A rental firm hires out foaming cells to makers of seats, refrigerator panels and insulated parts. It needs a floor-mounted, six-axis industrial robot arm with a polyurethane mixing head. The arm pours foam into open moulds that stand all round it. Each hire lasts a few months. Then the unit is craned onto a lorry, set down in another hall and put back to work by a different crew. Crews will drive it into its end stops, let foam cure in hoses and wash it down. Between foaming jobs the firm takes the head off and hires out the arm for handling.

After each move the crew must be able to restore the joints' zero positions without a measuring rig. Shots must start and end cleanly, with no solvent flush.

The control cabinet, the metering unit with its tanks and the oil supply already exist and stand beside the robot.

The maker is an established robot builder. It has machining, gear cutting, sheet metal, welding, painting and electronics assembly in house, and regular suppliers of castings, forgings, mouldings, drives, bearings and hydraulics.

| Need | Target or limit |
|---|---|
| Yearly volume | 400 |
| Reach, base axis to wrist centre | 2,700 mm |
| Load on the tool flange | 210 kg |
| Tool face | ISO 9409-1-160-6-M10 |
| Speed of every axis | at least 75°/s |
| Working directions | all round the base, no dead sector |
| Repeatability | ±0.3 mm |
| Foam | two components at 150 bar, each 50 to 300 g/s |
| Oil supply | 150 bar |
| Electrical supply | 400 V servo drives, 24 V control |
| Mass with floor mounting | at most 2,000 kg |
| Floor fixing | M20 anchors, at most 15 kN pull each |
| Wrist protection | IP65 |
| Hall temperature | 5 to 35 °C |

The designer's answer:

**What the load asks of the joints**

1. *Arm lengths.* The shoulder stands 350 mm ahead of the base axis. A link arm of 1,250 mm and a forearm of 1,100 mm, with its wrist line 55 mm lower, give 350 + 1,250 + 1,101 = 2,701 mm. The flange lies 230 mm beyond the wrist centre.

2. *Load cases.* 210 kg weighs 2,060 N. I estimate link arm, forearm and wrist at 210, 170 and 80 kg.
   - Shoulder, arm straight and level: 5.3 kN m from the load and about 5.4 from the arm and its rail, 10.7 in all.
   - Elbow, forearm level: about 3.8 kN m.
   - Tilting moment on the base: about 13 kN m.

**Holding up the arm**

3. *A gas cylinder carries half the shoulder's load.* A 5.5 kW motor with a 237:1 reducer gives 27 × 237 × 0.85 = 5.4 kN m, and the reducer is rated at 7. Neither holds 10.7. A cylinder with a 63 mm piston and a 36 mm rod pulls on a pin 143 mm from the shoulder axis. At 194 bar on 2,100 mm² it pulls 41 kN and takes off 5.8 kN m.
   - The worst place is not the level arm. With the link arm 15 to 30° above level and the forearm level, about 5.1 kN m is left for the motor at 20 °C, and 5.4 at 5 °C, where the gas has 278 / 293 of its pressure.
   - A steel spring loses. The pull rises only from 33 to 41 kN over a stroke of 145 mm, so a spring with that rate would be compressed by more than 700 mm.
   - If the cylinder loses pressure, the arm can fall, and only A2's brake can hold it. The weight asks 10,700 / 237 = 45 N m, and stopping it half as much again, so the brake has 68 N m. A1 and A3 have the same motor and brake. The supplier must confirm the main reducers for 1.5 × 10.7 = 16 kN m and A3's for 68 × 214 = 14.6 kN m. Each of these brakes draws an estimated 2 A, which the cabinet's outputs must give.

4. *Drives.* Static need at 210 kg on the flange, against rated torque:

| Axis | Need | Motor gives, rounded down | Reducer rated |
|---|---|---|---|
| A1 | inertia only | 5.4 kN m | 7.0 |
| A2 | 5.1; 5.4 at 5 °C | 5.4 | 7.0 |
| A3 | 3.8 | 4.9 | 4.9 |
| A4 | 0.5 | 1.3 | 1.4 |
| A5 | 0.5, plus the swing body | 1.2 | 1.4 |
| A6 | load's offset only | 0.7 | 1.4 |

   Motor peaks exceed the reducers' ratings, on A3 with 13.1 against 4.9 kN m. What the reducers bear for short peaks must be confirmed by their supplier. Each reducer's own bearings carry its joint; A5 has a ball bearing on the far side as well. The reducers are cycloidal and made to order.

**A wrist without wires**

5. *The three wrist motors sit behind the elbow.* At the wrist, their 39 kg would add 39 × 9.81 × 1.1 = 420 N m to the elbow and bring cables into the foam. Two jointed shafts and one straight shaft run through the forearm instead. At the wrist a 15 mm shaft turns inside a 25 mm tube, which passes through the hollow A4 reducer. Mitre gears and toothed belts take the drive on to A5 and A6. The price is that the axes are coupled, which the controller corrects.

**Turning past half a turn**

6. *The A1 stop trails.* A fixed stop and a dog with any width leave a dead sector. Here a dog under the column meets a slider, at ±174.7° when it stands in its middle, and pushes it along until its buffer meets the end of a tray, at ±186.5°. The working range is ±185°.

7. *Buffers crumple.* Those of A1 and A2 absorb 90 kN × 55 mm = 4.95 kJ, against an estimated 4.7 kJ in the arm at 84°/s, which their ratios would allow. A motor still pushing adds 5.4 × 55 / 406 = 0.7 kJ on A1 and 5.4 × 55 / 231 = 1.3 on A2, and at its peak 2.7 times as much, too much. So both axes are capped at 75°/s, which leaves 4.7 × (75 / 84)² = 3.7 kJ, and the controller cuts out their drives and drops the brakes as soon as an axis passes its range. At A2's front stop the arm's weight adds (10.7 − 5.8) × 55 / 231 = 1.2 kJ, 4.9 in all, so it must be tested that the brake bites before the buffer is spent. The buffers are screw-in pieces, replaced after a crash.

**Clean shots without solvent**

8. *High-pressure head with two pistons.* A stirred low-pressure head needs flushing. Here two jets meet in a 12 mm chamber, and the mix turns into a 16 mm outlet, where 201/113 mm² slows it by 1.8. A control piston shuts the jets and returns each component to its tank. Then a rod with a 100 mm stroke wipes the outlet to its end. Piston and rod seal in honed bores with 0.01 mm on the diameter. A 2 mm jet at 150 bar passes about 0.4 kg/s (165 m/s × 3.1 mm² × 0.7 × 1.1 kg/l), and a needle throttles it.

9. *Hoses lie outside.* Four component hoses and four oil hoses run in clamps on a rail above the forearm. A hose with cured foam is changed without opening the arm.

**Cables, zeroing and moving**

10. *One route and two plugs for the motors.* The cables make a loop round the base's pedestal, rise through the column and run along the link arm. Main motors draw 15 A on 4 mm², wrist motors 7 A on 1.5 mm². A board in the connector box reads all six resolvers, so the data plug needs only four cores.

11. *Zeroing by gauge.* On each axis a sprung pin is pushed into a notch of the neighbouring piece. A crew needs one hand gauge.

12. *Lifting and standing.* Three M16 eye bolts of 2 t carry about 1.3 t, with the arm folded in one transport pose. The floor plate, 2,000 × 1,500 × 20 mm, spreads the tilting load over eight anchors and is lifted separately. M20 bolts hold the base, so that the plate gives one diameter of thread.

**Making, at 400 a year**

- Base, column and link arm: ductile iron, sand cast round cores, for strength and stiffness under the largest moments. This volume justifies patterns and drilling jigs. They need at least 1.5° of draft and, on most milled faces, 4 mm of stock.
- Forearm, fork, swing body, belt covers and connector box: A356, sand cast, to spare the elbow and shoulder weight or to form closed rooms.
- Shafts and pins: 42CrMo4, turned, with ground seats. Spur gears: 16MnCr5, hobbed and case hardened.
- Guards, lids and plates: laser cut, and bent or rolled where needed. Counterbalance hood: vacuum-formed ABS.
- Mixing head: milled and turned, mostly from steel; the bores that seal are honed or ground, and those that foam touches are hardened first.
- Bought: motors, reducers, mitre gears, pulleys, belts, bearings, seals, accumulators, valves, buffers.

**Assembly and service**

1. Bolt the base to its plate; fit the A1 reducer, trailing stop, column and motor.
2. Add the link arm with its reducer, then the forearm with its own.
3. Build the wrist on a bench and screw it on. Slide in the wrist motors with their shafts and tighten the couplings through the hand hole.
4. Pin on the counterbalance without pressure, then charge it. It must be discharged before it comes off.
5. Fit rail and valves, lay the cables, close guards and covers, then mount the head and zero the axes.

Belts are reached under two covers, each on a 1.5 mm rubber gasket. The fork's cheek falls up to 3.7 mm short of the A5 cover, where a 5 mm rim would leave the gasket 1.3 mm to seal on; the rims are 8 mm wide and leave 8 − 3.7 = 4.3 mm. Round each screw's hole the gasket is narrower, (10 − 5.5) / 2 = 2.25 mm. The connector box's lid comes off with its leads attached.

**Check against the brief**

| Target | Verdict |
|---|---|
| 400 a year | the processes suit it; hours per robot must be set against the shops' capacity |
| Reach 2,700 mm | met, 2,701 |
| 210 kg | to be tested; on estimated masses A2 has about 5% in hand at 20 °C with the load's centre at the flange, but nothing at 5 °C, so a charge for cold halls has to be worked out; the reducers' tilting ratings are open |
| Tool face | met; six M10 on 160 mm, recess 100 H7, dowel hole 10 H7 |
| 75°/s | to be tested; the ratios allow 84°/s or more, with A1 and A2 capped at 75, but lifting 210 kg at 75°/s in the worst pose asks 5.1 × 1.31 / 0.85 = 7.9 kW of A2's 5.5 kW motor; the lift lasts under 2 s and takes 5,100 / (237 × 0.85) = 25 N m, which the supplier must confirm for 2,960 rpm, together with what speeding up adds, and A3's 3.8 × 1.31 / 0.85 = 5.9 kW from the same motor |
| No dead sector | met by the bare arm, ±185°; not met with foam hoses on, which need their boom first, then to be tested |
| ±0.3 mm | to be tested |
| 50 to 300 g/s at 150 bar | to be tested; the sum in 8 gives 400 g/s with the needle drawn back |
| Oil at 150 bar | not shown; valves rated 315 bar, but the hoses' rating must be specified, and a test must show that 15 × 817 = 12 kN frees the cleaning rod |
| 400 V and 24 V | voltages met by motors, brakes and valves; the buyer must confirm the cabinet's currents |
| 2,000 kg | met, 1,775 |
| Anchors 15 kN | about 12 kN estimated in an emergency stop, to be tested; a crash into A2's buffer, 90 × 0.231 = 21 kN m at the shoulder, is still to be worked out |
| IP65 wrist | to be tested; each belt cover has a gasket with at least 4.3 mm to seal on between its screws, but only 2.25 mm round their holes |
| 5 to 35 °C | to be tested once the charge for cold halls is set; hot gas is estimated below 250 bar, and a disc bursts at 300 |
| Zeros without a rig | a hand gauge does it; how closely is to be tested |
| Clean shots, no solvent | the rod wipes the outlet; to be tested |
| Wash-down | not shown; the IP ratings of motors, plugs, valves and switches must be specified |
| Head off for handling | met; six M10 screws free the head once hoses and switch cable are off; the dowel stays in the face |

Limits that stay open:
- A load whose centre lies more than about 150 mm ahead of the flange must work at less than full reach; the buyer must say where the loads' centres lie.
- The wrist axes have no hard stops; the controller ends their travel. Past its ±125° A5 strikes the fork, so it needs buffers, which aren't in the model yet.
- With head and hoses on, the controller must keep the axes within what the hoses follow. A1 must keep its ±185° for moulds all round, so the hoses need a boom above the base axis, on a post of its own beyond the arm's reach, their slack still to be worked out.
- A crash into the rear A2 stop also damages the counterbalance's hood, which must be reshaped to clear the arm.
- The robot may be craned only in its transport pose, off its floor plate, without the head and on a three-armed lifting frame. In another pose it can tip, so the frame must reach the eyes only when pinned to the folded forearm.

**What can still drop or tip this arm**

Safe craning is not met: the lifting frame's arms, its pin on the forearm and its proof load for 1.3 t have to be worked out. The frame holds up any release, as do A5's buffers, the supplier's word on the reducers under their brakes and the test at A2's front stop; the boom holds up foaming. The model that follows has no frame, no boom and no buffers on A5.

design.py (build123d, millimetres) builds the pieces and their assembly, and ends with product, the parts list, where each made piece names the folder of its shop programs. Its other words: bodies: what moves as one, the first standing still; joins: how the copies of a body hold; joints: a tree, each at 0 in the pose drawn; stops: copies that meet at the end of a range; loops: pins that close a linkage; couples: gears, screws, belts and cables; followers: pushed along until they touch; cables: drawn only; order: each copy with the way it comes from, and how far; show: about six seconds of the product at work; stands: false if it is held, hung or bolted down; mounted: what a wall, door or bench holds; pushed: stays until it is moved on; yearly: how many are made in a year; spec: the ratings, loads, sizes and flows of such a product; drives: what moves each axis; tools: tool points with their payload; harnesses: wires and cables with their ends, holds and runs, cut to length; tolerances: datums, sizes and fits that matter, by piece. Part 1 of 6:

FILE: design.py
"""Six-axis foam dispensing robot: a 210 kg, 2,700 mm arm with an L-type polyurethane mixing head."""
import functools
import math
from collections import namedtuple

from build123d import *


# A round milled face or seat: its floor, diameter and height; raw: the opening that is there before; a fit has a lead-in unless it is hidden.
Bore = namedtuple("Bore", "name floor d high raw fit hidden spots", defaults=(0, False, False, ((0, 0),)))
# A rectangular milled face, with the height that is cleared above it.
Pad = namedtuple("Pad", "name floor length width high spots", defaults=(((0, 0),),))
# A milled piece of a ring, as the sizes of a bow; around: how much is cleared round it, if it is left standing.
Track = namedtuple("Track", "name floor sizes high around", defaults=(0,))
# Drilled holes; kind: drill, tap or ream; sink: a counterbore's diameter and depth; pitch: for fine threads; point: the drill's angle.
Holes = namedtuple("Holes", "name face spots d depth kind sink pitch point", defaults=("drill", None, None, 140))
# A round-ended slot from one point of its floor to another.
Keyseat = namedtuple("Keyseat", "name floor ends width high")
# A circlip's groove in a milled bore.
Groove = namedtuple("Groove", "name floor d high spots")
# A seal's 30 degree lead-in at the mouth of a bore, and how much wider than the bore it begins.
Cone = namedtuple("Cone", "name face d wider")
# A turned piece along z: outside and inside as (diameter, up to z); grooves as (z, width, diameter); threads as (diameter, pitch, from z, to z).
Round = namedtuple("Round", "outside inside grooves recesses threads cuts", defaults=((), (), (), (), ()))
# A milled block, from corner to corner.
Block = namedtuple("Block", "low high cuts")
# A sheet: openings as (x, y, d), (x, y, length, width, radius) or a list of corners; flanges stand up from an edge, as (from, to, corners along and above it).
Sheet = namedtuple("Sheet", "t corners openings flanges cuts", defaults=((), (), ()))
Reducer = namedtuple("Reducer", "carrier body flange front back length case_circle case_count case_screw out_circle out_screw centre")
Motor = namedtuple("Motor", "size corner length pilot circle screw flange shaft shaft_length key")

WAYS = {"+X": ((0, 1, 0), (1, 0, 0)), "-X": ((0, 1, 0), (-1, 0, 0)), "+Y": ((1, 0, 0), (0, 1, 0)),
        "-Y": ((1, 0, 0), (0, -1, 0)), "+Z": ((1, 0, 0), (0, 0, 1)), "-Z": ((1, 0, 0), (0, 0, -1))}


def side(way, x=0.0, y=0.0, z=0.0):
    """The plane through a point that faces one way."""
    return Plane((x, y, z), *WAYS[way])


def spot(plane, at):
    """The plane, moved to one of its own points."""
    return Plane(plane.from_local_coords(at), plane.x_dir, plane.z_dir)


def polar(radius, angle):
    return radius * math.cos(math.radians(angle)), radius * math.sin(math.radians(angle))


def ring(circle, count, start=0.0):
    """Places on a bolt circle."""
    return [polar(circle / 2, start + 360 * k / count) for k in range(count)]


def grid(along, across):
    """The four corners of a rectangular pattern."""
    return [(i * along / 2, j * across / 2) for i, j in ((1, 1), (-1, 1), (-1, -1), (1, -1))]


def pair(pitch):
    return [(-pitch / 2, 0), (pitch / 2, 0)]


CENTRE = [(0, 0)]

# ---------------------------------------------------------------- standards
PITCH = {3: 0.5, 4: 0.7, 5: 0.8, 6: 1, 8: 1.25, 10: 1.5, 12: 1.75, 14: 2, 16: 2, 20: 2.5, 24: 3}
CLEAR = {3: 3.4, 4: 4.5, 5: 5.5, 6: 6.6, 8: 9, 10: 11, 12: 13.5, 16: 17.5, 20: 22}
RIVET_NUT = {5: (7, 12), 6: (9, 14)}  # hole, length
CAP_HEAD = {3: (5.5, 2.5), 4: (7, 3), 5: (8.5, 4), 6: (10, 5), 8: (13, 6), 10: (16, 8), 12: (18, 10), 16: (24, 14)}  # ISO 4762: head, key
KEYS = {5: (5, 3, 2.3), 6: (6, 3.5, 2.8), 8: (7, 4, 3.3), 10: (8, 5, 3.3)}  # DIN 6885 by width: height, depth in the shaft, depth in the hub
HSS_POINT = 118
CUTTER_R = 10  # inside corners of milled pads
DRAFT, STOCK, END_STOCK = 1.5, 4, 5.5  # sand castings
CLIPS = {15: (1.1, 14.3), 20: (1.3, 19), 24: (1.3, 25.2), 25: (1.3, 23.9), 42: (1.85, 44.5), 47: (1.85, 49.5), 80: (2.65, 83.5)}  # DIN 471 and 472 grooves: width, diameter
PLAY, PRESS = 0.06, 0.06  # on the diameter: pilots and slides, pressed pins
BAND_PLAY = (0.24, 0.15)  # on the diameter: the acetal guide bands of counterbalance and cleaning piston, which grow when warm
K5, M5, HUB, SLIP = 0.005, 0.012, 0.02, 0.03  # on a shaft's diameter: bearing seats up to 20 and over it, pressed hubs, hubs that are pushed on; the bearings' bores are H7
FIXTURE_D = 6.6  # holes by which the large castings are screwed to the machine's table
LEAD_IN, LIP_SQUEEZE = 0.5, 1.2
# Screws and threaded joints are set in locking compound, and the flange faces of the oil rooms get liquid gasket

# ---------------------------------------------------------------- axes
SHOULDER_X, SHOULDER_Z = 350, 750
LINK_LENGTH = 1250
FOREARM_LENGTH, FOREARM_DROP = 1100, 55
FLANGE_REACH = 230
POSE = {"A1": 5, "A2": -103, "A3": 102, "A4": 0, "A5": 91, "A6": 0}
LIMITS = {"A1": (-185, 185), "A2": (-146, 0), "A3": (-119, 155), "A4": (-350, 350), "A5": (-125, 125), "A6": (-350, 350)}
SPEED = {"A1": 75, "A2": 75, "A3": 84, "A4": 100, "A5": 110, "A6": 184}  # A1 and A2 are capped for their buffers' sake

# ---------------------------------------------------------------- drives
# The reducers are made to order; their sizes and ratios are estimates from catalogue units of the same torque
MAIN_GEAR = Reducer(320, 356, 420, 75, 110, 130, 388, 20, 12, 280, 16, 52)
ELBOW_GEAR = Reducer(250, 306, 370, 25, 55, 105, 340, 20, 12, 200, 16, 52)
WRIST_GEAR = Reducer(140, 156, 190, 35, 55, 60, 173, 12, 8, 110, 10, 38)
RATIO = {"A1": 237, "A2": 237, "A3": 214, "A4": 121, "A5": 109, "A6": 99}
MAIN_MOTOR = Motor(192, 96, 290, 180, 215, 12, 14, 32, 58, 10)
WRIST_MOTOR = Motor(155, 80, 196, 130, 165, 10, 12, 24, 50, 8)  # IEC 60072 flange FF165, whose screws a key reaches past the housing
MAIN_TORQUE, WRIST_TORQUE, EFFICIENCY = (27, 72), (9, 21), 0.85  # N m at the motor: rated, peak
MOTOR_SOCKET = (22, 22, 32)  # stands out, off centre, from the rear
INPUT_D, INPUT_SEAL = 50, (50, 68, 8)
CARRIER_WALL = 40  # between a main reducer's carrier and its motor
MAIN_BOLTS = [polar(MAIN_GEAR.out_circle / 2, a) for a in (-60, -45, -30, -15, 15, 30, 45, 60, 120, 135, 150, 165, 195, 210, 225, 240)]
MAIN_DOWEL = [polar(MAIN_GEAR.out_circle / 2, 0)]
ELBOW_BOLTS, ELBOW_DOWEL = ring(ELBOW_GEAR.out_circle, 16), [(65, 0)]
WRIST_BOLTS, WRIST_DOWEL = ring(WRIST_GEAR.out_circle, 12, 15), [polar(WRIST_GEAR.out_circle / 2, 0)]


def case_bolts(gear):
    return ring(gear.case_circle, gear.case_count, 180 / gear.case_count)


# ---------------------------------------------------------------- end stops, mastering gauges and hand holes
# A buffer of A3 crumples at 90 kN over 38 mm, and takes 3.4 kJ
BUFFER, BUFFER_STUD, OVERTRAVEL = (40, 60), (10, 12), 1.5  # diameter and length; degrees from an axis' limit to its buffer
# Those of A1 and A2 stop the whole arm and its motor: they crumple at the same force over 55 mm, and take 4.95 kJ
LONG_BUFFER, LONG_STROKE = 85, 55
# At these angles the sprung pin of each axis' gauge cartridge stands over a notch in the neighbouring link.
MASTER = {"A1": 20, "A2": -90, "A3": 90, "A4": 0, "A5": 0, "A6": 0}
GAUGE_REACH = 14  # from a cartridge's seat to its notch
SMALL_DOWEL = (4, 12)
HOLDER_T, HOLDER_REACH, HOLDER_PINS = 12, 26, pair(20)  # the plate that carries a cartridge across A4 or A6
HAND_HOLE, HAND_COVER, HAND_SCREWS = 108, (136, 3), ring(123, 4, 45)


def turned_by(plane, angle):
    return Plane(plane * Rot(0, 0, angle))


def buffer_seat(frame, radius, k, height):
    """The drafted face for a buffer whose tip touches the frame's x axis from side k."""
    return Plane(frame * Pos(radius, k * BUFFER[1], height) * Rot(k * (90 - DRAFT), 0, 0))


def buffer_hole(seat):
    return Holes("buffer", seat, CENTRE, BUFFER_STUD[0], BUFFER_STUD[1] + 3, "tap")


def gauge_hole(seat):
    return Holes("gauge", seat, CENTRE, 8, GAUGE_REACH + 1, "tap")


def drain_holes(seat):
    return [Holes("oil drain", seat, CENTRE, 16, 13, "tap", pitch=1.5), Holes("oil way", seat, CENTRE, 8, 46, point=HSS_POINT)]


def notch(face):
    return Holes("mastering notch", face, CENTRE, 8, 0.2, point=HSS_POINT)


def small_dowel_holes(face, spots, spare=0):
    return Holes("dowels", face, spots, SMALL_DOWEL[0], SMALL_DOWEL[1] / 2 + spare, "ream")


def dowel_slot(face, d, depth):
    """A dowel that only clocks a piece sits in a slot, which points to the pilot or dowel that centres it."""
    return Keyseat("dowel slot", turned_by(face.offset(-depth), 90), [(0, -1), (0, 1)], d, depth)


def holder_cuts(seat, high):
    return [Pad("gauge holder", seat, 36, 60, high), Holes("gauge holder", seat, CENTRE, 6, 10, "tap"), small_dowel_holes(seat, HOLDER_PINS)]


def hand_hole_cuts(face):
    return [Bore("hand hole", face, HAND_COVER[0] + 12, STOCK, HAND_HOLE - 8), Holes("hand hole cover", face, HAND_SCREWS, 5, 11, "tap")]


GAUGE_HOLDER = Block((-15, -9, 0), (15, HOLDER_REACH + 7, HOLDER_T), [
    Holes("screw", side("+Z", z=HOLDER_T), CENTRE, CLEAR[6], HOLDER_T + 1), Holes("dowels", side("+Z", z=HOLDER_T), HOLDER_PINS, SMALL_DOWEL[0], HOLDER_T + 1, "ream"),
    gauge_hole(side("+Z", 0, HOLDER_REACH, HOLDER_T))])

# ---------------------------------------------------------------- conduit clamps
CLAMP_BORE, LOOP_BORE, CLAMP_RISE, CLAMP_PITCH, CLAMP_WIDTH = 42, 55, 35, 72, 26

# ---------------------------------------------------------------- floor plate and base
PLATE_T = 20
PLATE_X, PLATE_Y = (-1400, 600), (-750, 750)  # it ends where the cabinets begin
FOOT_R, FOOT_LOBE, FOOT_H, FOOT_EDGE_H, FOOT_BLEND = 548, 13, 115, 58, 20
FOOT_RING_R, FOOT_FLOOR, FOOT_BACK, FOOT_SOLE, TROUGH_R = (418, 452), 20, -395, 3, 36
FOOT_FLAT = polar(FOOT_R, 45 - FOOT_LOBE)[0]
SOLE_PADS = ring(2 * 445, 4, 45)
POCKET_R, POCKET_W, POCKET_FLOOR = (460, 520), 146, 37
ANCHORS = [polar(491, a + b) for a in (45, 135, 225, 315) for b in (-4, 4)]
DECK_Z = 435  # the A1 motor's face
A1_CARRIER_Z = DECK_Z - CARRIER_WALL
PEDESTAL_Z, PEDESTAL_R = A1_CARRIER_Z - MAIN_GEAR.back, 212
BOX_BOLTS, BOX_DOWELS = [(y, z) for y in (-188, 188) for z in (48, 164)], [(y, 106) for y in (-188, 188)]
# A1 turns more than once, so a dog under the column trails a slider from one buffer to the other
TOWERS, TOWER_SIZE, TOWER_TOP = [(-374, y) for y in (-173, 173)], (46, 80), 208
SLIDER_R, DOG_R, DOG_SIZE, DOG_Z = 406, 425, (44, 40, 36), 291
TOWER_BOLTS = [polar(SLIDER_R, 180 + k * a) for k in (-1, 1) for a in (22, 26)]
BASE_DRAIN, BASE_EARTH = side("+Y", 0, PEDESTAL_R + 1, PEDESTAL_Z - 25), side("+Z", -310, -50, FOOT_FLOOR - 1)
BASE_CLAMP = (335, 110)  # radius and angle of the A1 loop's fixed end
GUARD_Z, GUARD_R, GUARD_T = (116, 306), (441, 394), 2  # inside radii
GUARD_SLOPE = math.degrees(math.atan2(GUARD_R[0] - GUARD_R[1], GUARD_Z[1] - GUARD_Z[0]))
GUARD_LIP, GUARD_SCREW_Z, GUARD_SPAN, GUARD_HALVES, GUARD_SCREWS = 145, 131, 147, (73.6, -73.6), (-70, 0, 70)


def guard_radius(z):
    return GUARD_R[0] - (z - GUARD_Z[0]) * math.tan(math.radians(GUARD_SLOPE))


def guard_seats(middles):
    return [Plane((*polar(guard_radius(GUARD_SCREW_Z), a + b), GUARD_SCREW_Z), z_dir=(*polar(1, a + b), math.tan(math.radians(GUARD_SLOPE))))
            for a in middles for b in GUARD_SCREWS]


GUARD_SEATS = guard_seats(GUARD_HALVES)
GUARD_HOLES = [Holes("screws", seat.offset(GUARD_T), CENTRE, CLEAR[6], GUARD_T + 1) for seat in guard_seats([0])]
BASE_CUTS = [
    Bore("sole pads", side("-Z"), 172, STOCK, spots=SOLE_PADS),
    Bore("reducer face", side("+Z", z=PEDESTAL_Z), 2 * PEDESTAL_R + 10, STOCK, 330),
    Bore("reducer pilot", side("+Z", z=PEDESTAL_Z - 22), MAIN_GEAR.body, 22, MAIN_GEAR.body - 12, True),
    Pad("gate", side("+Z", 0, FOOT_FLAT + 11, 1), 100, 26, 44),
    Bore("anchor spot faces", side("+Z", z=POCKET_FLOOR), 48, STOCK, spots=ANCHORS),
    Holes("reducer screws", side("+Z", z=PEDESTAL_Z), case_bolts(MAIN_GEAR), 12, 24, "tap"),
    Pad("towers", side("+Z", z=TOWER_TOP), TOWER_SIZE[0] + 4, TOWER_SIZE[1] + 4, STOCK, TOWERS),
    Holes("stop tray", side("+Z", z=TOWER_TOP), TOWER_BOLTS, 12, 28, "tap"),
    Bore("earth face", BASE_EARTH, 30, 1), Holes("earth stud", BASE_EARTH, CENTRE, 8, 11.5, "tap"),
    Holes("conduit clamp", side("+Z", z=FOOT_FLOOR), [polar(BASE_CLAMP[0] + u, BASE_CLAMP[1]) for u, _ in pair(CLAMP_PITCH)], 6, 13, "tap")]
BASE_BACK = Plane(Pos(FOOT_BACK, 0, 0) * Rot(0, DRAFT, 0) * Plane((0, 0, 0), (0, -1, 0), (-1, 0, 0)).location)
BASE_FIXTURE = [Holes("fixture", side("+Z", z=FOOT_FLOOR), ring(560, 6, 30), FIXTURE_D, FOOT_FLOOR)]
BASE_JIG = [Holes("anchor bolts", side("+Z", z=POCKET_FLOOR + 2), ANCHORS, CLEAR[20], POCKET_FLOOR + 8), Holes("connector box", BASE_BACK, BOX_BOLTS, 8, 15, "tap"),
            Holes("box dowels", BASE_BACK, BOX_DOWELS, 10, 14, "ream", point=HSS_POINT), *[Holes("guard", seat, CENTRE, 6, 9, "tap") for seat in GUARD_SEATS],
            *drain_holes(BASE_DRAIN)]

# ---------------------------------------------------------------- rotating column
COLUMN_WALL = 12
BRIM_X, BRIM_R, BRIM_Z = 68, 432, (312, 331)  # off centre: it stands out at the front, over the dog, and runs out in the apron and the skirt
DECK_X, DECK_R, DECK_TOP, DECK_CEILING = -8, 412, 440, 421
APRON_R, APRON = 442, [(-320, 314), (290, 314), (108, 352, 110), (8, 456), (-305, 456)]  # x, z, radius: its front edge sweeps down into the brim
APRON_ROOM = [(-306, 333), (96, 333), (-24, 456), (-291, 456)]
BARREL_R, BARREL_Y, BARREL_MOUTH = 252, (-44, 225), 200
A2_CARRIER_Y = -CARRIER_WALL
TAIL = [(-375, 424, 0), (270, 424, 0), (350, 750, 0), (222, 962, 0), (-90, 752, 150), (-280, 712, 200),
        (-480, 706, 60), (-480, 585, 60)]  # x, z, radius
TAIL_Y, TAIL_SWEEP = (-36, 212), [(-170, 225), (-500, 60)]  # far side
WELL_R, WELL_BLEND, MOTOR_FACE = 172, 14, 308
# The neck carries the deck's skirt up into the barrel in one curve, and flares into the deck on both sides: 95 MPa at full load, reach and slew
NECK_ROWS = [(425, -140, 285, 388), (440, -88, 250, 384), (455, -63, 232, 384), (470, -52, 225, 389), (485, -48, 223, 402), (500, -47, 222, 424),
             (515, -46, 221, 448), (530, -46, 221, 464), (585, -46, 221, 490), (650, -46, 208, 490)]  # z, near side, far side, radius of the front
NECK_CORNER, NECK_WALL = 26, 34
BALANCER_Y, BALANCER_PIVOT, BALANCER_BOSS = -235, (-410, 648), (50, -215)
PIVOT = side("-Y", BALANCER_PIVOT[0], 0, BALANCER_PIVOT[1])  # its boss is a tube through both walls of the tail
PIN_D = 39  # pressed ends of the two 40 mm pins
LUG_Y, LUG_RIBS, LUG_RIB_Z, LUG_SCREW = -320, (-250, -185, -120), 456, 12
DECK_WINDOWS = [(-85, -370, 140, 62), (30, 300, 150, 62)]  # x, y, length, width
COLUMN_CLAMPS = [(305, 50), (256, 195)]  # radius and angle under the deck
# The robot is lifted by three eye bolts: one on the barrel, one on the lifting plate, and a third on a lug of the tail's far wall
# It is lifted only in its transport pose, A1 0, A2 -145, A3 +150, A4 +90, A5 0, A6 0, without floor plate and head: its centre of mass then lies between and below the eyes.
# The sling's three legs must hang from a lifting frame of the robot's own, which keeps them clear of the arm and is still to be worked out
COLUMN_EYES, EYE_BOLT = [(245, 150, 985), (-250, 225, 700)], (16, 27)  # the seats; diameter and length
FLANK_PLUG = Plane(Rot(0, 0, 16) * side("-X", WELL_R + 1, 0, 858).location)  # it closes an inspection hole into the A2 motor's room
# A2 ends where a lug of the link arm meets a buffer on a lug of the column: at 90 kN, 130 MPa in the first and 100 in the second
A2_STOP_R, A2_STOP_Y, A2_LUG, COLUMN_LUG_Y = 231, -95, (-78, -98), -138  # the lug's faces, as angles from the link arm's line
SHOULDER = side("-Y", SHOULDER_X, 0, SHOULDER_Z)
# The lugs are turned back about A2 by its buffers' extra length, so that each buffer lies along the arc over which it crumples
A2_LEAD = math.degrees(math.atan2(LONG_BUFFER - BUFFER[1], A2_STOP_R))
A2_ENDS = [(turned_by(SHOULDER, face - limit + k * (OVERTRAVEL + A2_LEAD)), k) for face, limit, k in zip(A2_LUG, LIMITS["A2"], (1, -1))]
A2_BUFFERS = [buffer_seat(frame, A2_STOP_R, k, -A2_STOP_Y) for frame, k in A2_ENDS]
A2_GAUGE = polar(A2_STOP_R, 146)
A2_NOTCH = spot(turned_by(SHOULDER.offset(-COLUMN_LUG_Y), -MASTER["A2"]), A2_GAUGE)
LUG_DOWELS = [(LUG_RIBS[0] - 7, LUG_RIB_Z - 9), (LUG_RIBS[-1] + 7, LUG_RIB_Z - 9)]
OIL_PLUGS = [polar(MAIN_GEAR.out_circle / 2, a) for a in (90, 270)]


def carrier_cuts(name, carrier, motor):
    """The wall between a main reducer's carrier and its motor, from both sides."""
    return [Bore(f"{name} carrier pilot", carrier, MAIN_GEAR.carrier, 4, 0, True),
            dowel_slot(spot(carrier, *MAIN_DOWEL), 10, 13),
            Holes(f"{name} carrier screws", carrier, MAIN_BOLTS, CLEAR[16], CARRIER_WALL + STOCK + 1),
            Bore(f"{name} motor face", motor, MOTOR_FACE, STOCK),
            *motor_cuts(name, motor, CARRIER_WALL),
            Holes(f"{name} oil plugs", motor, OIL_PLUGS, 16, CARRIER_WALL + 4, "tap", pitch=1.5)]


def motor_cuts(name, face, wall):
    """Pilot, seal seat and screws of a main motor (IEC 60072 flange FF215)."""
    return [Bore(f"{name} motor pilot", face.offset(-5), MAIN_MOTOR.pilot, 5, 0, True),
            Bore(f"{name} seal seat", face.offset(-18), INPUT_SEAL[1], 13, 0, True),
            Bore(f"{name} shaft way", face.offset(-wall - 1), INPUT_D + 6, wall - 17),
            Holes(f"{name} motor screws", face, ring(MAIN_MOTOR.circle, 4, 45), 12, 24, "tap")]


COLUMN_CUTS = [
    Bore("barrel face", side("-Y", SHOULDER_X, BARREL_Y[0], SHOULDER_Z), MAIN_GEAR.body + 10, STOCK),
    Bore("notch face", A2_NOTCH, 26, 1), notch(A2_NOTCH),
    *carrier_cuts("A1", side("-Z", z=A1_CARRIER_Z), side("+Z", z=DECK_Z)),
    *carrier_cuts("A2", side("-Y", SHOULDER_X, A2_CARRIER_Y, SHOULDER_Z), side("+Y", SHOULDER_X, 0, SHOULDER_Z)),
    Holes("conduit clamps", side("-Z", z=DECK_CEILING), [polar(r + u, -a) for r, a in COLUMN_CLAMPS for u, _ in pair(CLAMP_PITCH)], 6, 21, "tap"),
    *map(buffer_hole, A2_BUFFERS), Holes("flank plug", FLANK_PLUG, CENTRE, 16, COLUMN_WALL + 4, "tap", pitch=1.5),
    Pad("gate", side("-Y", SHOULDER_X + BARREL_R + 10, 2, SHOULDER_Z), 26, 100, 52),
    Bore("pivot boss", side("-Y", BALANCER_PIVOT[0], BALANCER_BOSS[1], BALANCER_PIVOT[1]), 2 * BALANCER_BOSS[0] + 10, STOCK),
    Bore("pivot pin", side("-Y", BALANCER_PIVOT[0], BALANCER_BOSS[1] + 60, BALANCER_PIVOT[1]), PIN_D, 60, 24, True),
    Pad("lifting plate ribs", side("-Y", 0, LUG_Y, 459), 66, 48, STOCK, [(x, 0) for x in LUG_RIBS]),
    Holes("lifting plate", side("-Y", 0, LUG_Y, LUG_RIB_Z), [(x, 0) for x in LUG_RIBS], LUG_SCREW, 24, "tap"),
    small_dowel_holes(side("-Y", y=LUG_Y), LUG_DOWELS),
    *[cut for eye in COLUMN_EYES for cut in (
        Bore("eye bolt seat", side("+Z", *eye), 44, 16), Holes("eye bolt", side("+Z", *eye), CENTRE, EYE_BOLT[0], EYE_BOLT[1] + 4, "tap"))]]

# ---------------------------------------------------------------- link arm: x from A2 to A3, z toward the rear
LINK_FACE, LINK_BACK, LINK_PARTING, LINK_OUT, LINK_WALL = -150, -156, -175, -330, 14
ELBOW_R, RECESS_R, RECESS_TAIL, RECESS_FLOOR = 158, 125, (-48, 109), -186  # the recess runs out toward the shoulder in a second circle: its place and radius
# x, front edge, rear edge, crown, and the fullness of the front and the rear half of the section: 2 is an ellipse, 7 nearly square
LINK_ROWS = [(-150, -178, 180, -324, 2.8, 5), (-95, -226, 208, -339, 3, 5.3), (-35, -262, 216, -349, 3.2, 5.5), (40, -274, 196, -355, 3.4, 5.4),
             (130, -268, 152, -357, 3.4, 5), (230, -255, 114, -356, 3.3, 4.6), (350, -238, 97, -353, 3.1, 4), (520, -215, 100, -350, 3, 3.5),
             (760, -183, 114, -346, 3, 3.4), (900, -164, 122, -335, 3.4, 4.2), (1060, -146, 134, -311, 4.6, 5.6), (1150, -150, 148, -291, 6, 6.5),
             (1225, -ELBOW_R, ELBOW_R, -278, 7, 7), (LINK_LENGTH, -ELBOW_R, ELBOW_R, -277, 7, 7)]
LINK_FLANK, LINK_LIP = 5, 9  # the flanks' slope at the parting, and the radius of the mouth's lip
DISH_R, DISH_Y = 248, -192
DISH_DOME = [(0, -24, 0), (70, -24, 280), (185, 0, 150)]  # radius, rise, blend
# The mouth is an arch whose front foot sweeps down into the dish, and whose other end rounds the heel: x on the dish, x above the crown, z
MOUTH = [(-140, -40, -300), (-52, 10, -236), (0, 25, -172), (12, 26, -100), (2, 12, -25), (-42, -35, 45), (-88, -81, 88), (-108, -102, 135), (-96, -90, 180), (-58, -50, 214), (10, 24, 245)]
ROD_SLOT = [(-146, 60), (70, 60), (138, 186), (-40, 236, 20), (-118, 204, 20), (-148, 178, 20)]  # in the rear flank, where it ends in an arch
HEEL_PIN = (-30, 140)
HEEL_GAP, HEEL_SEAT = (BALANCER_BOSS[1], -266), -294  # the rod eye's gap, and the floor under the pin's head
HEEL_PILOT = Holes("heel pilot", side("-Y", HEEL_PIN[0], HEEL_SEAT - STOCK, HEEL_PIN[1]), CENTRE, 25, HEEL_GAP[0] + 20 - HEEL_SEAT)
LINK_CLAMPS = [(480, -72), (820, -42)]
ELBOW_SEAT, ELBOW_PLUG, ELBOW_STEP = side("-Y", LINK_LENGTH, RECESS_FLOOR + 2), [(-72, 0)], (56, 4)
LINK_EARTH, LINK_HAND_HOLE = side("+Y", 745, LINK_BACK - 1, -115), side("+Y", 650, LINK_FACE, -57)
LINK_EAR, SPARE_SEAT = -122, side("-Y", 645, -339, 30)
A2_GAUGE_SEAT = spot(side("-Y", y=COLUMN_LUG_Y - GAUGE_REACH), A2_GAUGE)
# A3 ends where a lug on the link arm's back meets one of two buffers on a block of the forearm
A3_STOP_R, A3_STOP_Y, A3_LUG, A3_RADII = 234, -134, (156, 180), (212, 252)
A3_NOTCH = Plane(turned_by(side("-Y", LINK_LENGTH, A3_STOP_Y), sum(A3_LUG) / 2) * side("+X", A3_RADII[1]).location)
LINK_TIP = LINK_LENGTH + ELBOW_R - 3
LINK_CUTS = [
    Bore("shoulder face", side("+Y", y=LINK_FACE), MAIN_GEAR.flange + 8, STOCK + 3, 330),
    Bore("shoulder pilot", side("+Y", y=LINK_FACE - 22), MAIN_GEAR.body, 22, MAIN_GEAR.body - 12, True),
    Bore("elbow face", side("+Y", LINK_LENGTH, LINK_FACE + 3), 2 * ELBOW_R - 30, STOCK, 128),
    Bore("elbow pilot", side("+Y", LINK_LENGTH, LINK_FACE), ELBOW_GEAR.carrier, 3, 128, True),
    Pad("gate", side("+Y", LINK_TIP + 5, LINK_PARTING - 2), 30, 140, 26),
    Holes("shoulder screws", side("+Y", y=LINK_FACE), case_bolts(MAIN_GEAR), 12, 24, "tap"),
    dowel_slot(spot(side("+Y", LINK_LENGTH, LINK_FACE), *ELBOW_DOWEL), 10, 13),
    Holes("conduit clamps", side("+Y", y=LINK_BACK), [(x, -z + u) for x, z in LINK_CLAMPS for u, _ in pair(CLAMP_PITCH)], CLEAR[6], LINK_WALL + 2),
    *hand_hole_cuts(LINK_HAND_HOLE),
    Pad("notch face", Plane(A3_NOTCH * Pos(0, 10, 12) * Rot(90, 0, 0)), 70, 24, 30),
    Bore("gauge well", A2_GAUGE_SEAT, 24, A2_GAUGE_SEAT.origin.Y - DISH_Y), gauge_hole(A2_GAUGE_SEAT),
    Holes("earth stud", LINK_EARTH.offset(1), CENTRE, CLEAR[8], LINK_WALL + 2, sink=(20, 1)),
    Holes("elbow screws", side("+Y", LINK_LENGTH, LINK_FACE), ELBOW_BOLTS, CLEAR[16], LINK_FACE - RECESS_FLOOR + 1),
    Holes("elbow screw seats", ELBOW_SEAT.offset(2), ELBOW_BOLTS, 26, 2, point=180),
    Holes("oil plug", ELBOW_SEAT.offset(2), ELBOW_PLUG, 16, LINK_FACE - RECESS_FLOOR + 4, "tap", (26, 2), 1.5),
    Bore("spare bracket seat", SPARE_SEAT, 16, 8), Holes("spare bracket hole", SPARE_SEAT, CENTRE, 8, 18, "tap"),
    Bore("heel pin head", side("-Y", HEEL_PIN[0], HEEL_SEAT, HEEL_PIN[1]), 70, STOCK),
    Bore("heel cheek", side("-Y", HEEL_PIN[0], HEEL_GAP[1] + 2, HEEL_PIN[1]), PIN_D + 2, HEEL_GAP[1] + 2 - HEEL_SEAT, HEEL_PILOT.d, True),
    Bore("heel pin", side("-Y", HEEL_PIN[0], HEEL_GAP[0] + 30, HEEL_PIN[1]), PIN_D, 30, HEEL_PILOT.d, True, hidden=True)]
LINK_FIXTURE = [Holes("dish", side("+Y", y=LINK_FACE + STOCK + 3), [polar(DISH_R + 8, -LINK_EAR), *[polar(DISH_R - 18, -a) for a in (80, 100, 125)]], FIXTURE_D, 52),
                Holes("elbow", side("+Y", LINK_LENGTH, LINK_FACE - 3), ring(90, 4, 45), FIXTURE_D, 40)]
LINK_JIG = [notch(A3_NOTCH)]

# ---------------------------------------------------------------- forearm: x from A3 toward the wrist
ARM_REAR, ARM_FRONT, ARM_WALL = -216, 691, 12
ARM_ROWS = [(-228, 94, -308, 206, 7), (-60, 94, -266, 194, 6), (90, 100, -231, 160, 4.5), (220, 112, -204, 92, 3.4),
            (340, 116, -187, 61, 2.9), (530, 114, -172, 59, 2.5), (703, 111, -166, 56, 2)]  # x, half width, bottom, top, fullness
ARM_BOSS_R, ARM_BOSS_Y, ARM_MOTOR_R, ARM_MOTOR_Y = 188, LINK_FACE + ELBOW_GEAR.back, 132, 116
# Where the reducer's face is sunk into the flank, the wall swells inward behind it and runs out toward the wrist
ARM_SWELL_R, ARM_SWELL_Y = 278, -84
A3_DRAIN = Plane(Rot(0, -75, 0) * side("+X", ARM_BOSS_R, LINK_FACE + ELBOW_GEAR.length - 1).location)  # it fills A3, and drains it with the forearm turned over
ARM_MOUTH, ARM_RIM = 156, 108
MOTOR_PITCH = 165
WRIST_MOTORS = {"A4": MOTOR_PITCH, "A5": -MOTOR_PITCH, "A6": 0}  # above the A4 line
WRIST_FLANGE_BOLTS = [polar(102.5, a + b) for a in (90, 270) for b in range(-25, 26, 10)]  # above and below, where a straight driver passes the fork
WRIST_FLANGE_DOWEL = [(95, 0)]  # the spigot centres the wrist, and one dowel clocks it
A3_ENDS = [(face + limit + k * OVERTRAVEL, k) for face, limit, k in zip(A3_LUG, LIMITS["A3"], (-1, 1))]
A3_BUFFERS = [buffer_seat(turned_by(side("-Y"), angle), A3_STOP_R, k, -A3_STOP_Y) for angle, k in A3_ENDS]
A3_GAUGE_SEAT = Plane(Rot(0, -MASTER["A3"], 0) * Pos(-LINK_LENGTH, 0, 0) * A3_NOTCH.offset(GAUGE_REACH).location)
ARM_EAR, ARM_HAND_HOLE = polar(202, 100), side("+Y", 555, ARM_MOTOR_Y, -FOREARM_DROP)
RAIL_SLOPE = 6.4
RAIL_PLANE = Plane(Pos(-163, 0, 241) * Rot(0, RAIL_SLOPE, 0))  # the rail's underside
RAIL_POSTS = [(0, 26), (350, 62)]  # along the rail, height
POST_PITCH = 28
ARM_CLAMP = Plane(RAIL_PLANE * Pos(445, -60, -84))
POST_SEATS = [Plane(RAIL_PLANE * Pos(x, 0, -high)) for x, high in RAIL_POSTS]
ARM_JIG = [*[Holes("rail screws", seat, pair(POST_PITCH), 10, 19, "tap") for seat in POST_SEATS], Holes("conduit clamp", ARM_CLAMP, pair(CLAMP_PITCH), 6, 12, "tap"),
           *map(buffer_hole, A3_BUFFERS), gauge_hole(A3_GAUGE_SEAT), *drain_holes(A3_DRAIN)]
# Three lugs on the parting hold the casting while its sides are milled, so that no hole opens the shafts' room.
# The two at the wrist flange are then cut off; the one under the elbow stays
ARM_LUG = (26, 40, 16)
ARM_LUGS = [(40, -243, -1), (ARM_FRONT - 6, 57, 1), (ARM_FRONT - 6, -167.5, -1)]  # x, z of the root, up or down
ARM_FIXTURE = [Holes("rim", side("-X", ARM_REAR - 4), [(y, -z) for y in (7 - ARM_RIM, ARM_RIM - 7) for z in (-298, -280, -230, 180)], 4.5, 31),
               Holes("lugs", side("-Y", y=-ARM_LUG[2] / 2), [(x, z + k * v) for x, z, k in ARM_LUGS for v in (14, 30)], FIXTURE_D, ARM_LUG[2] + 1)]
ARM_CUTS = [
    Bore("reducer face", side("-Y", y=ARM_BOSS_Y), 2 * ARM_BOSS_R + 4, 16, 280),
    Bore("reducer pilot", side("-Y", y=ARM_BOSS_Y + 52), ELBOW_GEAR.body, 52, ELBOW_GEAR.body - 14, True),
    Pad("gauge seat", Plane(A3_GAUGE_SEAT * Pos(0, -12, 12) * Rot(-90, 0, 0)), 60, 24, 28),
    Holes("reducer screws", side("-Y", y=ARM_BOSS_Y), case_bolts(ELBOW_GEAR), 12, 28, "tap"),
    *hand_hole_cuts(ARM_HAND_HOLE),
    *[Pad("load pad", Plane(seat * Pos(0, -seat.origin.Y, 19) * Rot(turn, 0, 0)).offset(-1), length, 38, high)
      for seat, length in zip((*POST_SEATS, ARM_CLAMP), (96, 96, 126)) for turn, high in ((90, 84), (-90, 54))],
    Bore("A3 motor face", side("+Y", y=ARM_MOTOR_Y), 2 * ARM_MOTOR_R + 8, STOCK),
    *motor_cuts("A3", side("+Y", y=ARM_MOTOR_Y), 72),
    Bore("wrist face", side("+X", ARM_FRONT, 0, -FOREARM_DROP), 236, END_STOCK, 140),
    Bore("wrist pilot", side("+X", ARM_FRONT - 50, 0, -FOREARM_DROP), ARM_MOUTH, 50, ARM_MOUTH - 12, True),
    Holes("wrist screws", side("+X", ARM_FRONT, 0, -FOREARM_DROP), WRIST_FLANGE_BOLTS, 8, 20, "tap"),
    Holes("wrist dowel", side("+X", ARM_FRONT, 0, -FOREARM_DROP), WRIST_FLANGE_DOWEL, 10, 15, "ream"),
    *[Pad("lug", side("+X", x - ARM_LUG[0] / 2 - 1, 0, z + k * (ARM_LUG[1] / 2 + 2)), ARM_LUG[2] + 24, ARM_LUG[1] + 4, ARM_LUG[0]) for x, z, k in ARM_LUGS[1:]],
    Pad("motor plate", side("-X", ARM_REAR, 0, -FOREARM_DROP), 2 * ARM_RIM + 10, 550, END_STOCK),
    Bore("motor pilots", side("-X", ARM_REAR + 33, 0, -FOREARM_DROP), WRIST_MOTOR.pilot, 33, WRIST_MOTOR.pilot - 10, True, spots=[(0, v) for v in WRIST_MOTORS.values()]),
    Holes("motor screws", side("-X", ARM_REAR, 0, -FOREARM_DROP),
          [(u, v + w) for w in WRIST_MOTORS.values() for u, v in ring(WRIST_MOTOR.circle, 4, 45)], 10, 25.5, "tap")]

# ---------------------------------------------------------------- wrist: from the point where its axes meet
A4_CARRIER_X, A5_CARRIER_Y, A6_CARRIER_X = -308, 45, 202
APEX = {"A5": -249, "A6": -219}  # of the bevel pairs in the fork
FORK_SIDE, FORK_GAP, FORK_NECK_R = 105, (-74, 53), 93
FORK_H, CHEEK_R = 84, {"A5": 109, "A6": 88}
NOSE = (-139, 35)  # the throat's tip and the slope of its flanks
SWING_R, SWING_Y, SWING_DRUM_X = 108, (-70, 48), 115
CARTRIDGE_D, CARTRIDGE_SEAT, CARTRIDGE_BOLTS = 60, 94, ring(72, 4, 45)
SUPPORT_BEARING, SUPPORT_SEAL, SUPPORT_Y = (85, 110, 13), (85, 100, 9), 99  # the seal's lip faces the dust between cheek and swing body
# A mitre gear passes its cartridge's bore. The tube's has 5.3 mm of rim over its keyway where the teeth begin, 3.5 deep, and its bearing on its hub
BEVEL_TEETH, BEVEL_FACE, BEVEL_TOE, BEVEL_BACK = 28, 9, 23, 48
TUBE_BEARING, SHIM_T = (40, 68, 15), 1
TUBE_GEAR_BACK = APEX["A5"] - A4_CARRIER_X - SHIM_T
GEAR_HUB, TUBE_GEAR_HUB = [(34, BEVEL_BACK)], [(46, TUBE_GEAR_BACK - TUBE_BEARING[2]), (TUBE_BEARING[0] + M5, TUBE_GEAR_BACK)]
INPUT_BEARING_X, INPUT_BORE, BRIDGE_X = 62, 62, (58, 80)  # a bridge across the swing body carries the A6 reducer's input shaft behind its gear
NOSE_BEARING_X = APEX["A6"] + BEVEL_BACK  # it stands right behind the A6 shaft's gear, and takes its thrust
COVER_REAR = {"A5": (-235, 69), "A6": (-200, 76)}  # centre and radius of the rear end
COVER_H, COVER_WALL, COVER_RIM, COVER_WELL = 42, 5, 8, 28  # the sides, and so the rim, are thicker than the top, as the fork's cheek falls up to 3.7 short of the A5 cover
COVER_GASKET = (1.5, 1.2)  # thickness, free and squeezed


def cover_bolts(axis):
    (x, r), front = COVER_REAR[axis], CHEEK_R[axis]
    rear = [(x + u, v) for u, v in (polar(r - 6.5, a) for a in (115, 245))]
    return [polar(front - 6.5, a) for a in (-96, -32, 32, 96)] + rear + [(0.6 * x, k * (0.4 * front + 0.6 * r - 6)) for k in (-1, 1)]


# Backed off, an eccentric roller leaves its belt 1.1 mm slack; as set it stretches it by 0.7, and at full throw by 1.5
ROLLER_R, ROLLER_FACE, ROLLER_THROW, ROLLER_SET = 20, 27, 5, 30
ROLLERS = {"A5": (APEX["A5"] / 2, 32.5), "A6": (APEX["A6"] / 2, 31.5)}
FORK_PLUG, A4_HOLDER = (-222, 0, FORK_H - 2), turned_by(side("+Z", -296, 0, WRIST_GEAR.flange / 2 + GAUGE_REACH - HOLDER_T), 90)
A5_NOTCH = side("-Y", 0, SWING_Y[0] - 1, 98)
A5_GAUGE_SEAT = A5_NOTCH.offset(GAUGE_REACH)
FORK_CUTS = [
    Bore("neck face", side("-X", A4_CARRIER_X - 3), 2 * FORK_NECK_R + 8, END_STOCK, 56),
    Bore("A4 carrier pilot", side("-X", A4_CARRIER_X), WRIST_GEAR.carrier, 3, 56, True),
    Bore("tube bearing", side("-X", A4_CARRIER_X + 26), TUBE_BEARING[1], 26, 56, True),
    Bore("nose bearing", side("-X", NOSE_BEARING_X + 12), 42, 14, 0, True, hidden=True),
    Bore("nose bearing relief", side("-X", NOSE_BEARING_X + 14), 34, 2, 0, True, hidden=True),
    Holes("A4 carrier screws", side("-X", A4_CARRIER_X), WRIST_BOLTS, 10, 28, "tap"), dowel_slot(spot(side("-X", A4_CARRIER_X), *WRIST_DOWEL), 10, 13),
    *[cut for axis, way, y in (("A5", "+Y", 1), ("A6", "-Y", -1)) for cut in (
        Pad(f"{axis} cover face", side(way, -95, y * FORK_SIDE), 440, 240, END_STOCK),
        Bore(f"{axis} cartridge flange", side(way, APEX[axis], y * CARTRIDGE_SEAT), 85, FORK_SIDE - CARTRIDGE_SEAT, 48),
        Bore(f"{axis} cartridge", side(way, APEX[axis], y * 68), CARTRIDGE_D, CARTRIDGE_SEAT - 68, 48, True),
        Holes(f"{axis} cartridge screws", side(way, APEX[axis], y * CARTRIDGE_SEAT), CARTRIDGE_BOLTS, 5, 12, "tap"),
        Holes(f"{axis} tensioner", spot(side(way, y=y * FORK_SIDE), ROLLERS[axis]), [polar(ROLLER_THROW, ROLLER_SET)], 8, 16, "tap"),
        Holes(f"{axis} cover screws", side(way, 0, y * FORK_SIDE), cover_bolts(axis), 5, 10, "tap"))],
    Bore("A5 reducer flange", side("+Y", y=A5_CARRIER_Y + WRIST_GEAR.front), WRIST_GEAR.flange + 2, 25, 140),
    Bore("A5 reducer pilot", side("+Y", y=FORK_GAP[1] - 2), WRIST_GEAR.body, 29, 140, True),
    Holes("A5 reducer screws", side("+Y", y=A5_CARRIER_Y + WRIST_GEAR.front), case_bolts(WRIST_GEAR), 8, 17, "tap"),
    Bore("support bearing", side("-Y", y=SUPPORT_BEARING[2] - SUPPORT_Y), SUPPORT_BEARING[1], 19, 90, True),
    Bore("trunnion way", side("-Y", y=FORK_GAP[0] + 2), SUPPORT_SEAL[1], 14, 90, True),
    Bore("plug seat", side("+Z", *FORK_PLUG), 24, 10),
    Holes("oil plug", side("+Z", *FORK_PLUG), CENTRE, 16, 18, "tap", pitch=1.5),
    *holder_cuts(A4_HOLDER, STOCK), Bore("gauge seat", A5_GAUGE_SEAT, 19, STOCK + 2), gauge_hole(A5_GAUGE_SEAT)]
SWING_FRONT = A6_CARRIER_X - WRIST_GEAR.front
SWING_PLUG = (133, 3 - SWING_R, 0)
SWING_CUTS = [
    Bore("front face", side("+X", SWING_FRONT - 0.5), 2 * SWING_R + 8, END_STOCK, 136),
    Bore("A6 reducer flange", side("+X", SWING_FRONT - 20), WRIST_GEAR.flange + 2, 20, 136),
    Bore("A6 reducer pilot", side("+X", SWING_FRONT - 27), WRIST_GEAR.body, 7, 136, True),
    Holes("A6 reducer screws", side("+X", SWING_FRONT - 20), case_bolts(WRIST_GEAR), 8, 17, "tap"),
    Bore("input bearing", side("+X", BRIDGE_X[1] - 48), INPUT_BORE, 48, INPUT_BORE - 12, True),
    Bore("carrier side", side("+Y", y=SWING_Y[1]), 170, STOCK, 60),
    Bore("A5 carrier pilot", side("+Y", y=A5_CARRIER_Y), WRIST_GEAR.carrier, 3, 60, True),
    Holes("A5 carrier screws", side("+Y", y=A5_CARRIER_Y), WRIST_BOLTS, 10, 27, "tap"),
    dowel_slot(spot(side("+Y", y=A5_CARRIER_Y), *WRIST_DOWEL), 10, 13),
    Bore("notch face", A5_NOTCH, 22, STOCK), notch(A5_NOTCH),
    Bore("plug seat", side("-Y", *SWING_PLUG), 24, 4),
    Holes("oil plug", side("-Y", *SWING_PLUG), CENTRE, 10, 10, "tap", pitch=1), Holes("oil way", side("-Y", *SWING_PLUG), CENTRE, 6, 42),
    Bore("trunnion face", side("-Y", y=SWING_Y[0]), 112, STOCK, 44),
    Bore("trunnion", side("-Y", y=-46), CARTRIDGE_D, 24, 44, True),
    Holes("trunnion screws", side("-Y", y=SWING_Y[0]), CARTRIDGE_BOLTS, 5, 12, "tap")]

# ---------------------------------------------------------------- wrist drive train
SHAFT_D, SHAFT_END_D, GEAR_SHAFT_D, STUB_D, TUBE_D, TUBE_BORE, A4_INPUT_D = 15, 14, 20, 18, 25, 16, 35

# Width and length. At the motors' peak no key's flank bears more than 90 MPa; the two hollow shafts take the small one, for their walls' sake.
SMALL_KEY, GEAR_KEY, PULLEY_KEY, LARGE_KEY = (5, 22), (6, 22), (6, 32), (8, 25)
CLIP_END = 3  # of a shaft past its hub, for a DIN 471 circlip
MODULE, WHEEL_TEETH, PINION_TEETH, GEAR_FACE, BACKLASH = 2, 30, 20, 16, 0.1
PINION_OFFSET = MODULE * (WHEEL_TEETH + PINION_TEETH) / 2
WHEEL_X, WHEEL_HUB = {"A4": -371, "A5": -392}, 24  # the spur wheels' front faces, and the A5 wheel's length
# The AT5 belts bear 820 N at 2,000 rpm and 720 at 3,000. A5's pulls 340 N at rated torque and 790 at peak, A6's 230 and 530.
PULLEY_TEETH, BELT_PITCH, BELT_WIDTH, BELT_BACK, PULLEY_AT, BELT_AT, CROSS_END = 50, 5, 25, 1.5, 100, 109, 136
PULLEY_R = PULLEY_TEETH * BELT_PITCH / math.tau - 0.61
# A pulley's outer flange is screwed on once the belt has been slid over the teeth; the same holes take a puller.
PULLEY_RIM, PULLEY_HUB, PULLEY_FACE, PULLEY_FLANGE_T, PULLEY_SCREWS = 85, 28, BELT_AT + BELT_WIDTH + 0.5, 2, ring(48, 3, 60)
PULLEY_HOLES = [Holes("flange screws", side("+Z", z=PULLEY_FACE), PULLEY_SCREWS, 4, 12, "tap")]
PULLEY_FLANGE_HOLES = [(0, 0, PULLEY_HUB + 0.2), *[(x, y, CLEAR[4]) for x, y in PULLEY_SCREWS]]
BEARINGS = {"6004": (20, 42, 12), "6008": TUBE_BEARING, "6204": (20, 47, 14), "6206": (30, INPUT_BORE, 16), "6302": (15, 42, 13), "61905": (25, 42, 9),
            "61817": SUPPORT_BEARING, "22208": (40, 80, 28)}
A6_INPUT = [(36, A6_CARRIER_X - INPUT_BEARING_X - BEARINGS["6206"][2]), (BEARINGS["6206"][0] + M5, A6_CARRIER_X - BEVEL_BACK), (GEAR_SHAFT_D + HUB, A6_CARRIER_X - BEVEL_TOE)]
HOUSING_X, HOUSING_LENGTH, HOUSING_BORE = A4_CARRIER_X - WRIST_GEAR.back, 140, 42
HOUSING_FLANGE = (32, HOUSING_X - ARM_FRONT + FOREARM_LENGTH)
PINION_SPAN = 60  # between a pinion's two bearings; the nearer bears 830 N at rated torque, a twelfth of its rating
HOUSING_FLOOR = HOUSING_X - WHEEL_X["A5"] + WHEEL_HUB + CLIPS[TUBE_D][0]
HOUSING_CLIP = HOUSING_FLOOR + PINION_SPAN + BEARINGS["6004"][2]
SHAFT_END_X, STUB_LENGTH, TUBE_END_X = -535, 30, -431
JOINT_X = (-146, 548)  # the universal joints' centres in the forearm
JOINT_SPAN = math.hypot(JOINT_X[1] - JOINT_X[0], MOTOR_PITCH - PINION_OFFSET)
CONNECTING_X = (-164, 563)


def keyseat(d, z, key=SMALL_KEY):
    """A DIN 6885 keyseat on the +x side of a shaft along z."""
    width, length = key
    return Keyseat("keyseat", side("+X", d / 2 - KEYS[width][1]), [(0, z + k * (length - width) / 2) for k in (-1, 1)], width, KEYS[width][1])


def flats(across, d, z):
    """Two spanner flats on a diameter."""
    return [Pad("spanner flat", side(way, k * across / 2, 0, z), 44, 24, (d - across) / 2) for way, k in (("+X", 1), ("-X", -1))]


def pinion_shaft(axis):
    front = WHEEL_X[axis] + 1
    housing, end = front - HOUSING_X, front - SHAFT_END_X
    return Round([(MODULE * (PINION_TEETH + 2), GEAR_FACE + 2), (25, housing + HOUSING_FLOOR), (GEAR_SHAFT_D + K5, end - STUB_LENGTH), (STUB_D - SLIP, end)],
                 grooves=[(housing + HOUSING_CLIP, *CLIPS[GEAR_SHAFT_D])], cuts=[keyseat(STUB_D, end - 16, GEAR_KEY)])


PINIONS = {axis: pinion_shaft(axis) for axis in WHEEL_X}
SPACER_LENGTH = PINION_SPAN - BEARINGS["6004"][2]
PINION_SPACER = Round([(25, SPACER_LENGTH)], [(GEAR_SHAFT_D + 0.2, SPACER_LENGTH)])
WHEEL_D = MODULE * (WHEEL_TEETH + 2)
WHEELS = {"A4": Round([(WHEEL_D, GEAR_FACE)], [(A4_INPUT_D, GEAR_FACE)]), "A5": Round([(WHEEL_D, GEAR_FACE), (36, WHEEL_HUB)], [(TUBE_D, WHEEL_HUB)])}
PINION_SPOTS = [(0, PINION_OFFSET), (0, -PINION_OFFSET)]
PLUG_R = WRIST_GEAR.flange / 2 - 4
HOUSING_PLUGS = {"filler": side("-Y", 0, -PLUG_R, 16), "level": side("+X", PLUG_R, 0, 16), "drain": side("+Y", 0, PLUG_R, 16)}
WRIST_HOUSING = Round([(WRIST_GEAR.flange, HOUSING_FLANGE[0]), (222, HOUSING_FLANGE[1]), (ARM_MOUTH - 0.15, HOUSING_LENGTH)],
                      [(WRIST_GEAR.body, 6), (148, 50), (0, HOUSING_LENGTH)], cuts=[
    Bore("bearings", side("+Z", z=HOUSING_FLOOR), HOUSING_BORE, HOUSING_LENGTH - HOUSING_FLOOR, 0, True, spots=PINION_SPOTS + CENTRE),
    Bore("shaft ways", side("+Z", z=49), 38, HOUSING_FLOOR - 49, spots=PINION_SPOTS + CENTRE),
    Groove("circlips", side("+Z", z=HOUSING_CLIP), *CLIPS[HOUSING_BORE][::-1], PINION_SPOTS + CENTRE),
    Holes("flange screws", side("+Z", z=HOUSING_FLANGE[1]), WRIST_FLANGE_BOLTS, CLEAR[8], 15),
    Holes("dowel", side("+Z", z=HOUSING_FLANGE[1]), WRIST_FLANGE_DOWEL, 10, 10, "ream"),
    Holes("screw heads", side("+Z", z=HOUSING_FLANGE[1]), case_bolts(WRIST_GEAR), CLEAR[8], 10, sink=(14, 9)),
    *[Holes(f"oil {name}", seat.offset(4), CENTRE, 10, 24, "tap", (16, 4), 1) for name, seat in HOUSING_PLUGS.items()],
    Holes("reducer screws", side("-Z"), case_bolts(WRIST_GEAR), CLEAR[8], HOUSING_FLANGE[1] - 8)])
RING_LENGTH = WRIST_GEAR.front - 5
A4_RING = Round([(WRIST_GEAR.flange, RING_LENGTH)], [(WRIST_GEAR.body, RING_LENGTH)], cuts=[
    Holes("reducer screws", side("+Z", z=RING_LENGTH), case_bolts(WRIST_GEAR), 8, 20, "tap"),
    notch(side("-Y", 0, -WRIST_GEAR.flange / 2, A4_CARRIER_X - 5 - A4_HOLDER.origin.X + HOLDER_REACH))])
FLANGE_BAND, FLANGE_NOTCH = 192, 8
A6_HOLDER = side("+X", FLANGE_BAND / 2 + GAUGE_REACH - HOLDER_T, 0, WRIST_GEAR.front - 3 + FLANGE_NOTCH - HOLDER_REACH)
A6_RING = Round([(2 * SWING_R, 18), (2 * SWING_R - 8, RING_LENGTH)], [(WRIST_GEAR.body, RING_LENGTH)], cuts=[
    Holes("reducer screws", side("+Z", z=RING_LENGTH), case_bolts(WRIST_GEAR), CLEAR[8], RING_LENGTH + 1, sink=(14, 9)), *holder_cuts(A6_HOLDER, 10)])
CROSS_BORE, CROSS_WIDTH = BEARINGS["6204"][1:]
CROSS_SHAFT = Round([(GEAR_SHAFT_D + K5, BEVEL_BACK + CROSS_WIDTH - BEVEL_TOE), (25, PULLEY_AT - CROSS_WIDTH - BEVEL_TOE), (GEAR_SHAFT_D + K5, CROSS_END + CLIP_END - BEVEL_TOE)],
                    grooves=[(CROSS_END - BEVEL_TOE, *CLIPS[GEAR_SHAFT_D])],
                    cuts=[keyseat(GEAR_SHAFT_D, 13, GEAR_KEY), keyseat(GEAR_SHAFT_D, (PULLEY_AT + CROSS_END) / 2 - BEVEL_TOE, PULLEY_KEY)])
SLEEVE_AT, SLEEVE_LENGTH = BEVEL_BACK - 2, FORK_SIDE - BEVEL_BACK + 2
SLEEVE_BORE = dict(inside=[(41, 2), (CROSS_BORE, SLEEVE_LENGTH)], recesses=[(PULLEY_AT - SLEEVE_AT, *CLIPS[CROSS_BORE])])
CARTRIDGE = Round([(CARTRIDGE_D - PLAY, CARTRIDGE_SEAT - SLEEVE_AT), (84, PULLEY_AT - SLEEVE_AT), (CARTRIDGE_D - 2, SLEEVE_LENGTH)], **SLEEVE_BORE,
                  grooves=[(CARTRIDGE_SEAT - SLEEVE_AT - 11, 4, CARTRIDGE_D - 5)], cuts=[Holes("screws", side("+Z", z=PULLEY_AT - SLEEVE_AT), CARTRIDGE_BOLTS, CLEAR[5], 7)])
TRUNNION = Round([(CARTRIDGE_D - PLAY, -SWING_Y[0] - SLEEVE_AT), (SUPPORT_BEARING[0] + M5, SUPPORT_Y - SLEEVE_AT), (92, SLEEVE_LENGTH)], **SLEEVE_BORE,
                 grooves=[(-SWING_Y[0] - SLEEVE_AT - 11, 4, CARTRIDGE_D - 5)], cuts=[Holes("screws", side("+Z", z=SLEEVE_LENGTH), CARTRIDGE_BOLTS, CLEAR[5], 36, sink=(10, 5.5))])
TUBE_LENGTH, CENTRE_LENGTH = APEX["A5"] - BEVEL_TOE + CLIP_END - TUBE_END_X, NOSE_BEARING_X + BEARINGS["6004"][2] - SHAFT_END_X
# The front faces of the circlips' grooves: before the tube's mitre gear, on both sides of its wheel and behind its rear bearing; on both sides of the shaft's rear bearing.
TUBE_CLIPS = [x + CLIPS[TUBE_D][0] for x in (APEX["A5"] - BEVEL_TOE, WHEEL_X["A5"])] + [WHEEL_X["A5"] - WHEEL_HUB, HOUSING_X - HOUSING_FLOOR - BEARINGS["61905"][2]]
SHAFT_CLIPS = [HOUSING_X - HOUSING_CLIP + x for x in (BEARINGS["6302"][2] + CLIPS[SHAFT_D][0], 0)]
A5_TUBE = Round([(TUBE_D + M5, TUBE_LENGTH)], [(TUBE_BORE, TUBE_LENGTH)], [(x - CLIPS[TUBE_D][0] - TUBE_END_X, *CLIPS[TUBE_D]) for x in TUBE_CLIPS],
                cuts=[keyseat(TUBE_D, WHEEL_X["A5"] - WHEEL_HUB / 2 - TUBE_END_X), keyseat(TUBE_D, TUBE_LENGTH - CLIP_END - (TUBE_GEAR_BACK - BEVEL_TOE) / 2)])
A6_SHAFT = Round([(SHAFT_END_D - SLIP, STUB_LENGTH), (SHAFT_D + K5, TUBE_END_X + TUBE_LENGTH + 2 - SHAFT_END_X), (24, APEX["A6"] + BEVEL_TOE - SHAFT_END_X),
                  (GEAR_SHAFT_D + K5, CENTRE_LENGTH)], grooves=[(x - CLIPS[SHAFT_D][0] - SHAFT_END_X, *CLIPS[SHAFT_D]) for x in SHAFT_CLIPS],
                 cuts=[keyseat(SHAFT_END_D, 16), keyseat(GEAR_SHAFT_D, CENTRE_LENGTH - 24.5, GEAR_KEY)])
CONNECTING_LENGTH = CONNECTING_X[1] - CONNECTING_X[0]
CONNECTING_SHAFT = Round([(WRIST_MOTOR.shaft + HUB, CONNECTING_LENGTH - 28), (SHAFT_END_D + HUB, CONNECTING_LENGTH)],
                         cuts=[keyseat(WRIST_MOTOR.shaft, 18, LARGE_KEY), keyseat(SHAFT_END_D, CONNECTING_LENGTH - 13)])
MOTOR_SLEEVE = Round([(40, 72)], [(WRIST_MOTOR.shaft, 72)])
WRIST_SLEEVE = Round([(31, 56)], [(SHAFT_END_D, 56)], cuts=[Holes("set screw", side("+X", 15.5, 0, 46), CENTRE, 5, 9, "tap")])
FLANGE_T, FLANGE_SCREWS = FLANGE_REACH - A6_CARRIER_X + 3, ring(120, 8, 22.5)
TOOL_BOLTS, TOOL_DOWEL = ring(160, 6, 30), [(-80, 0)]  # ISO 9409-1-160-6-M10, with its 100 H7 recess and 10 H7 dowel
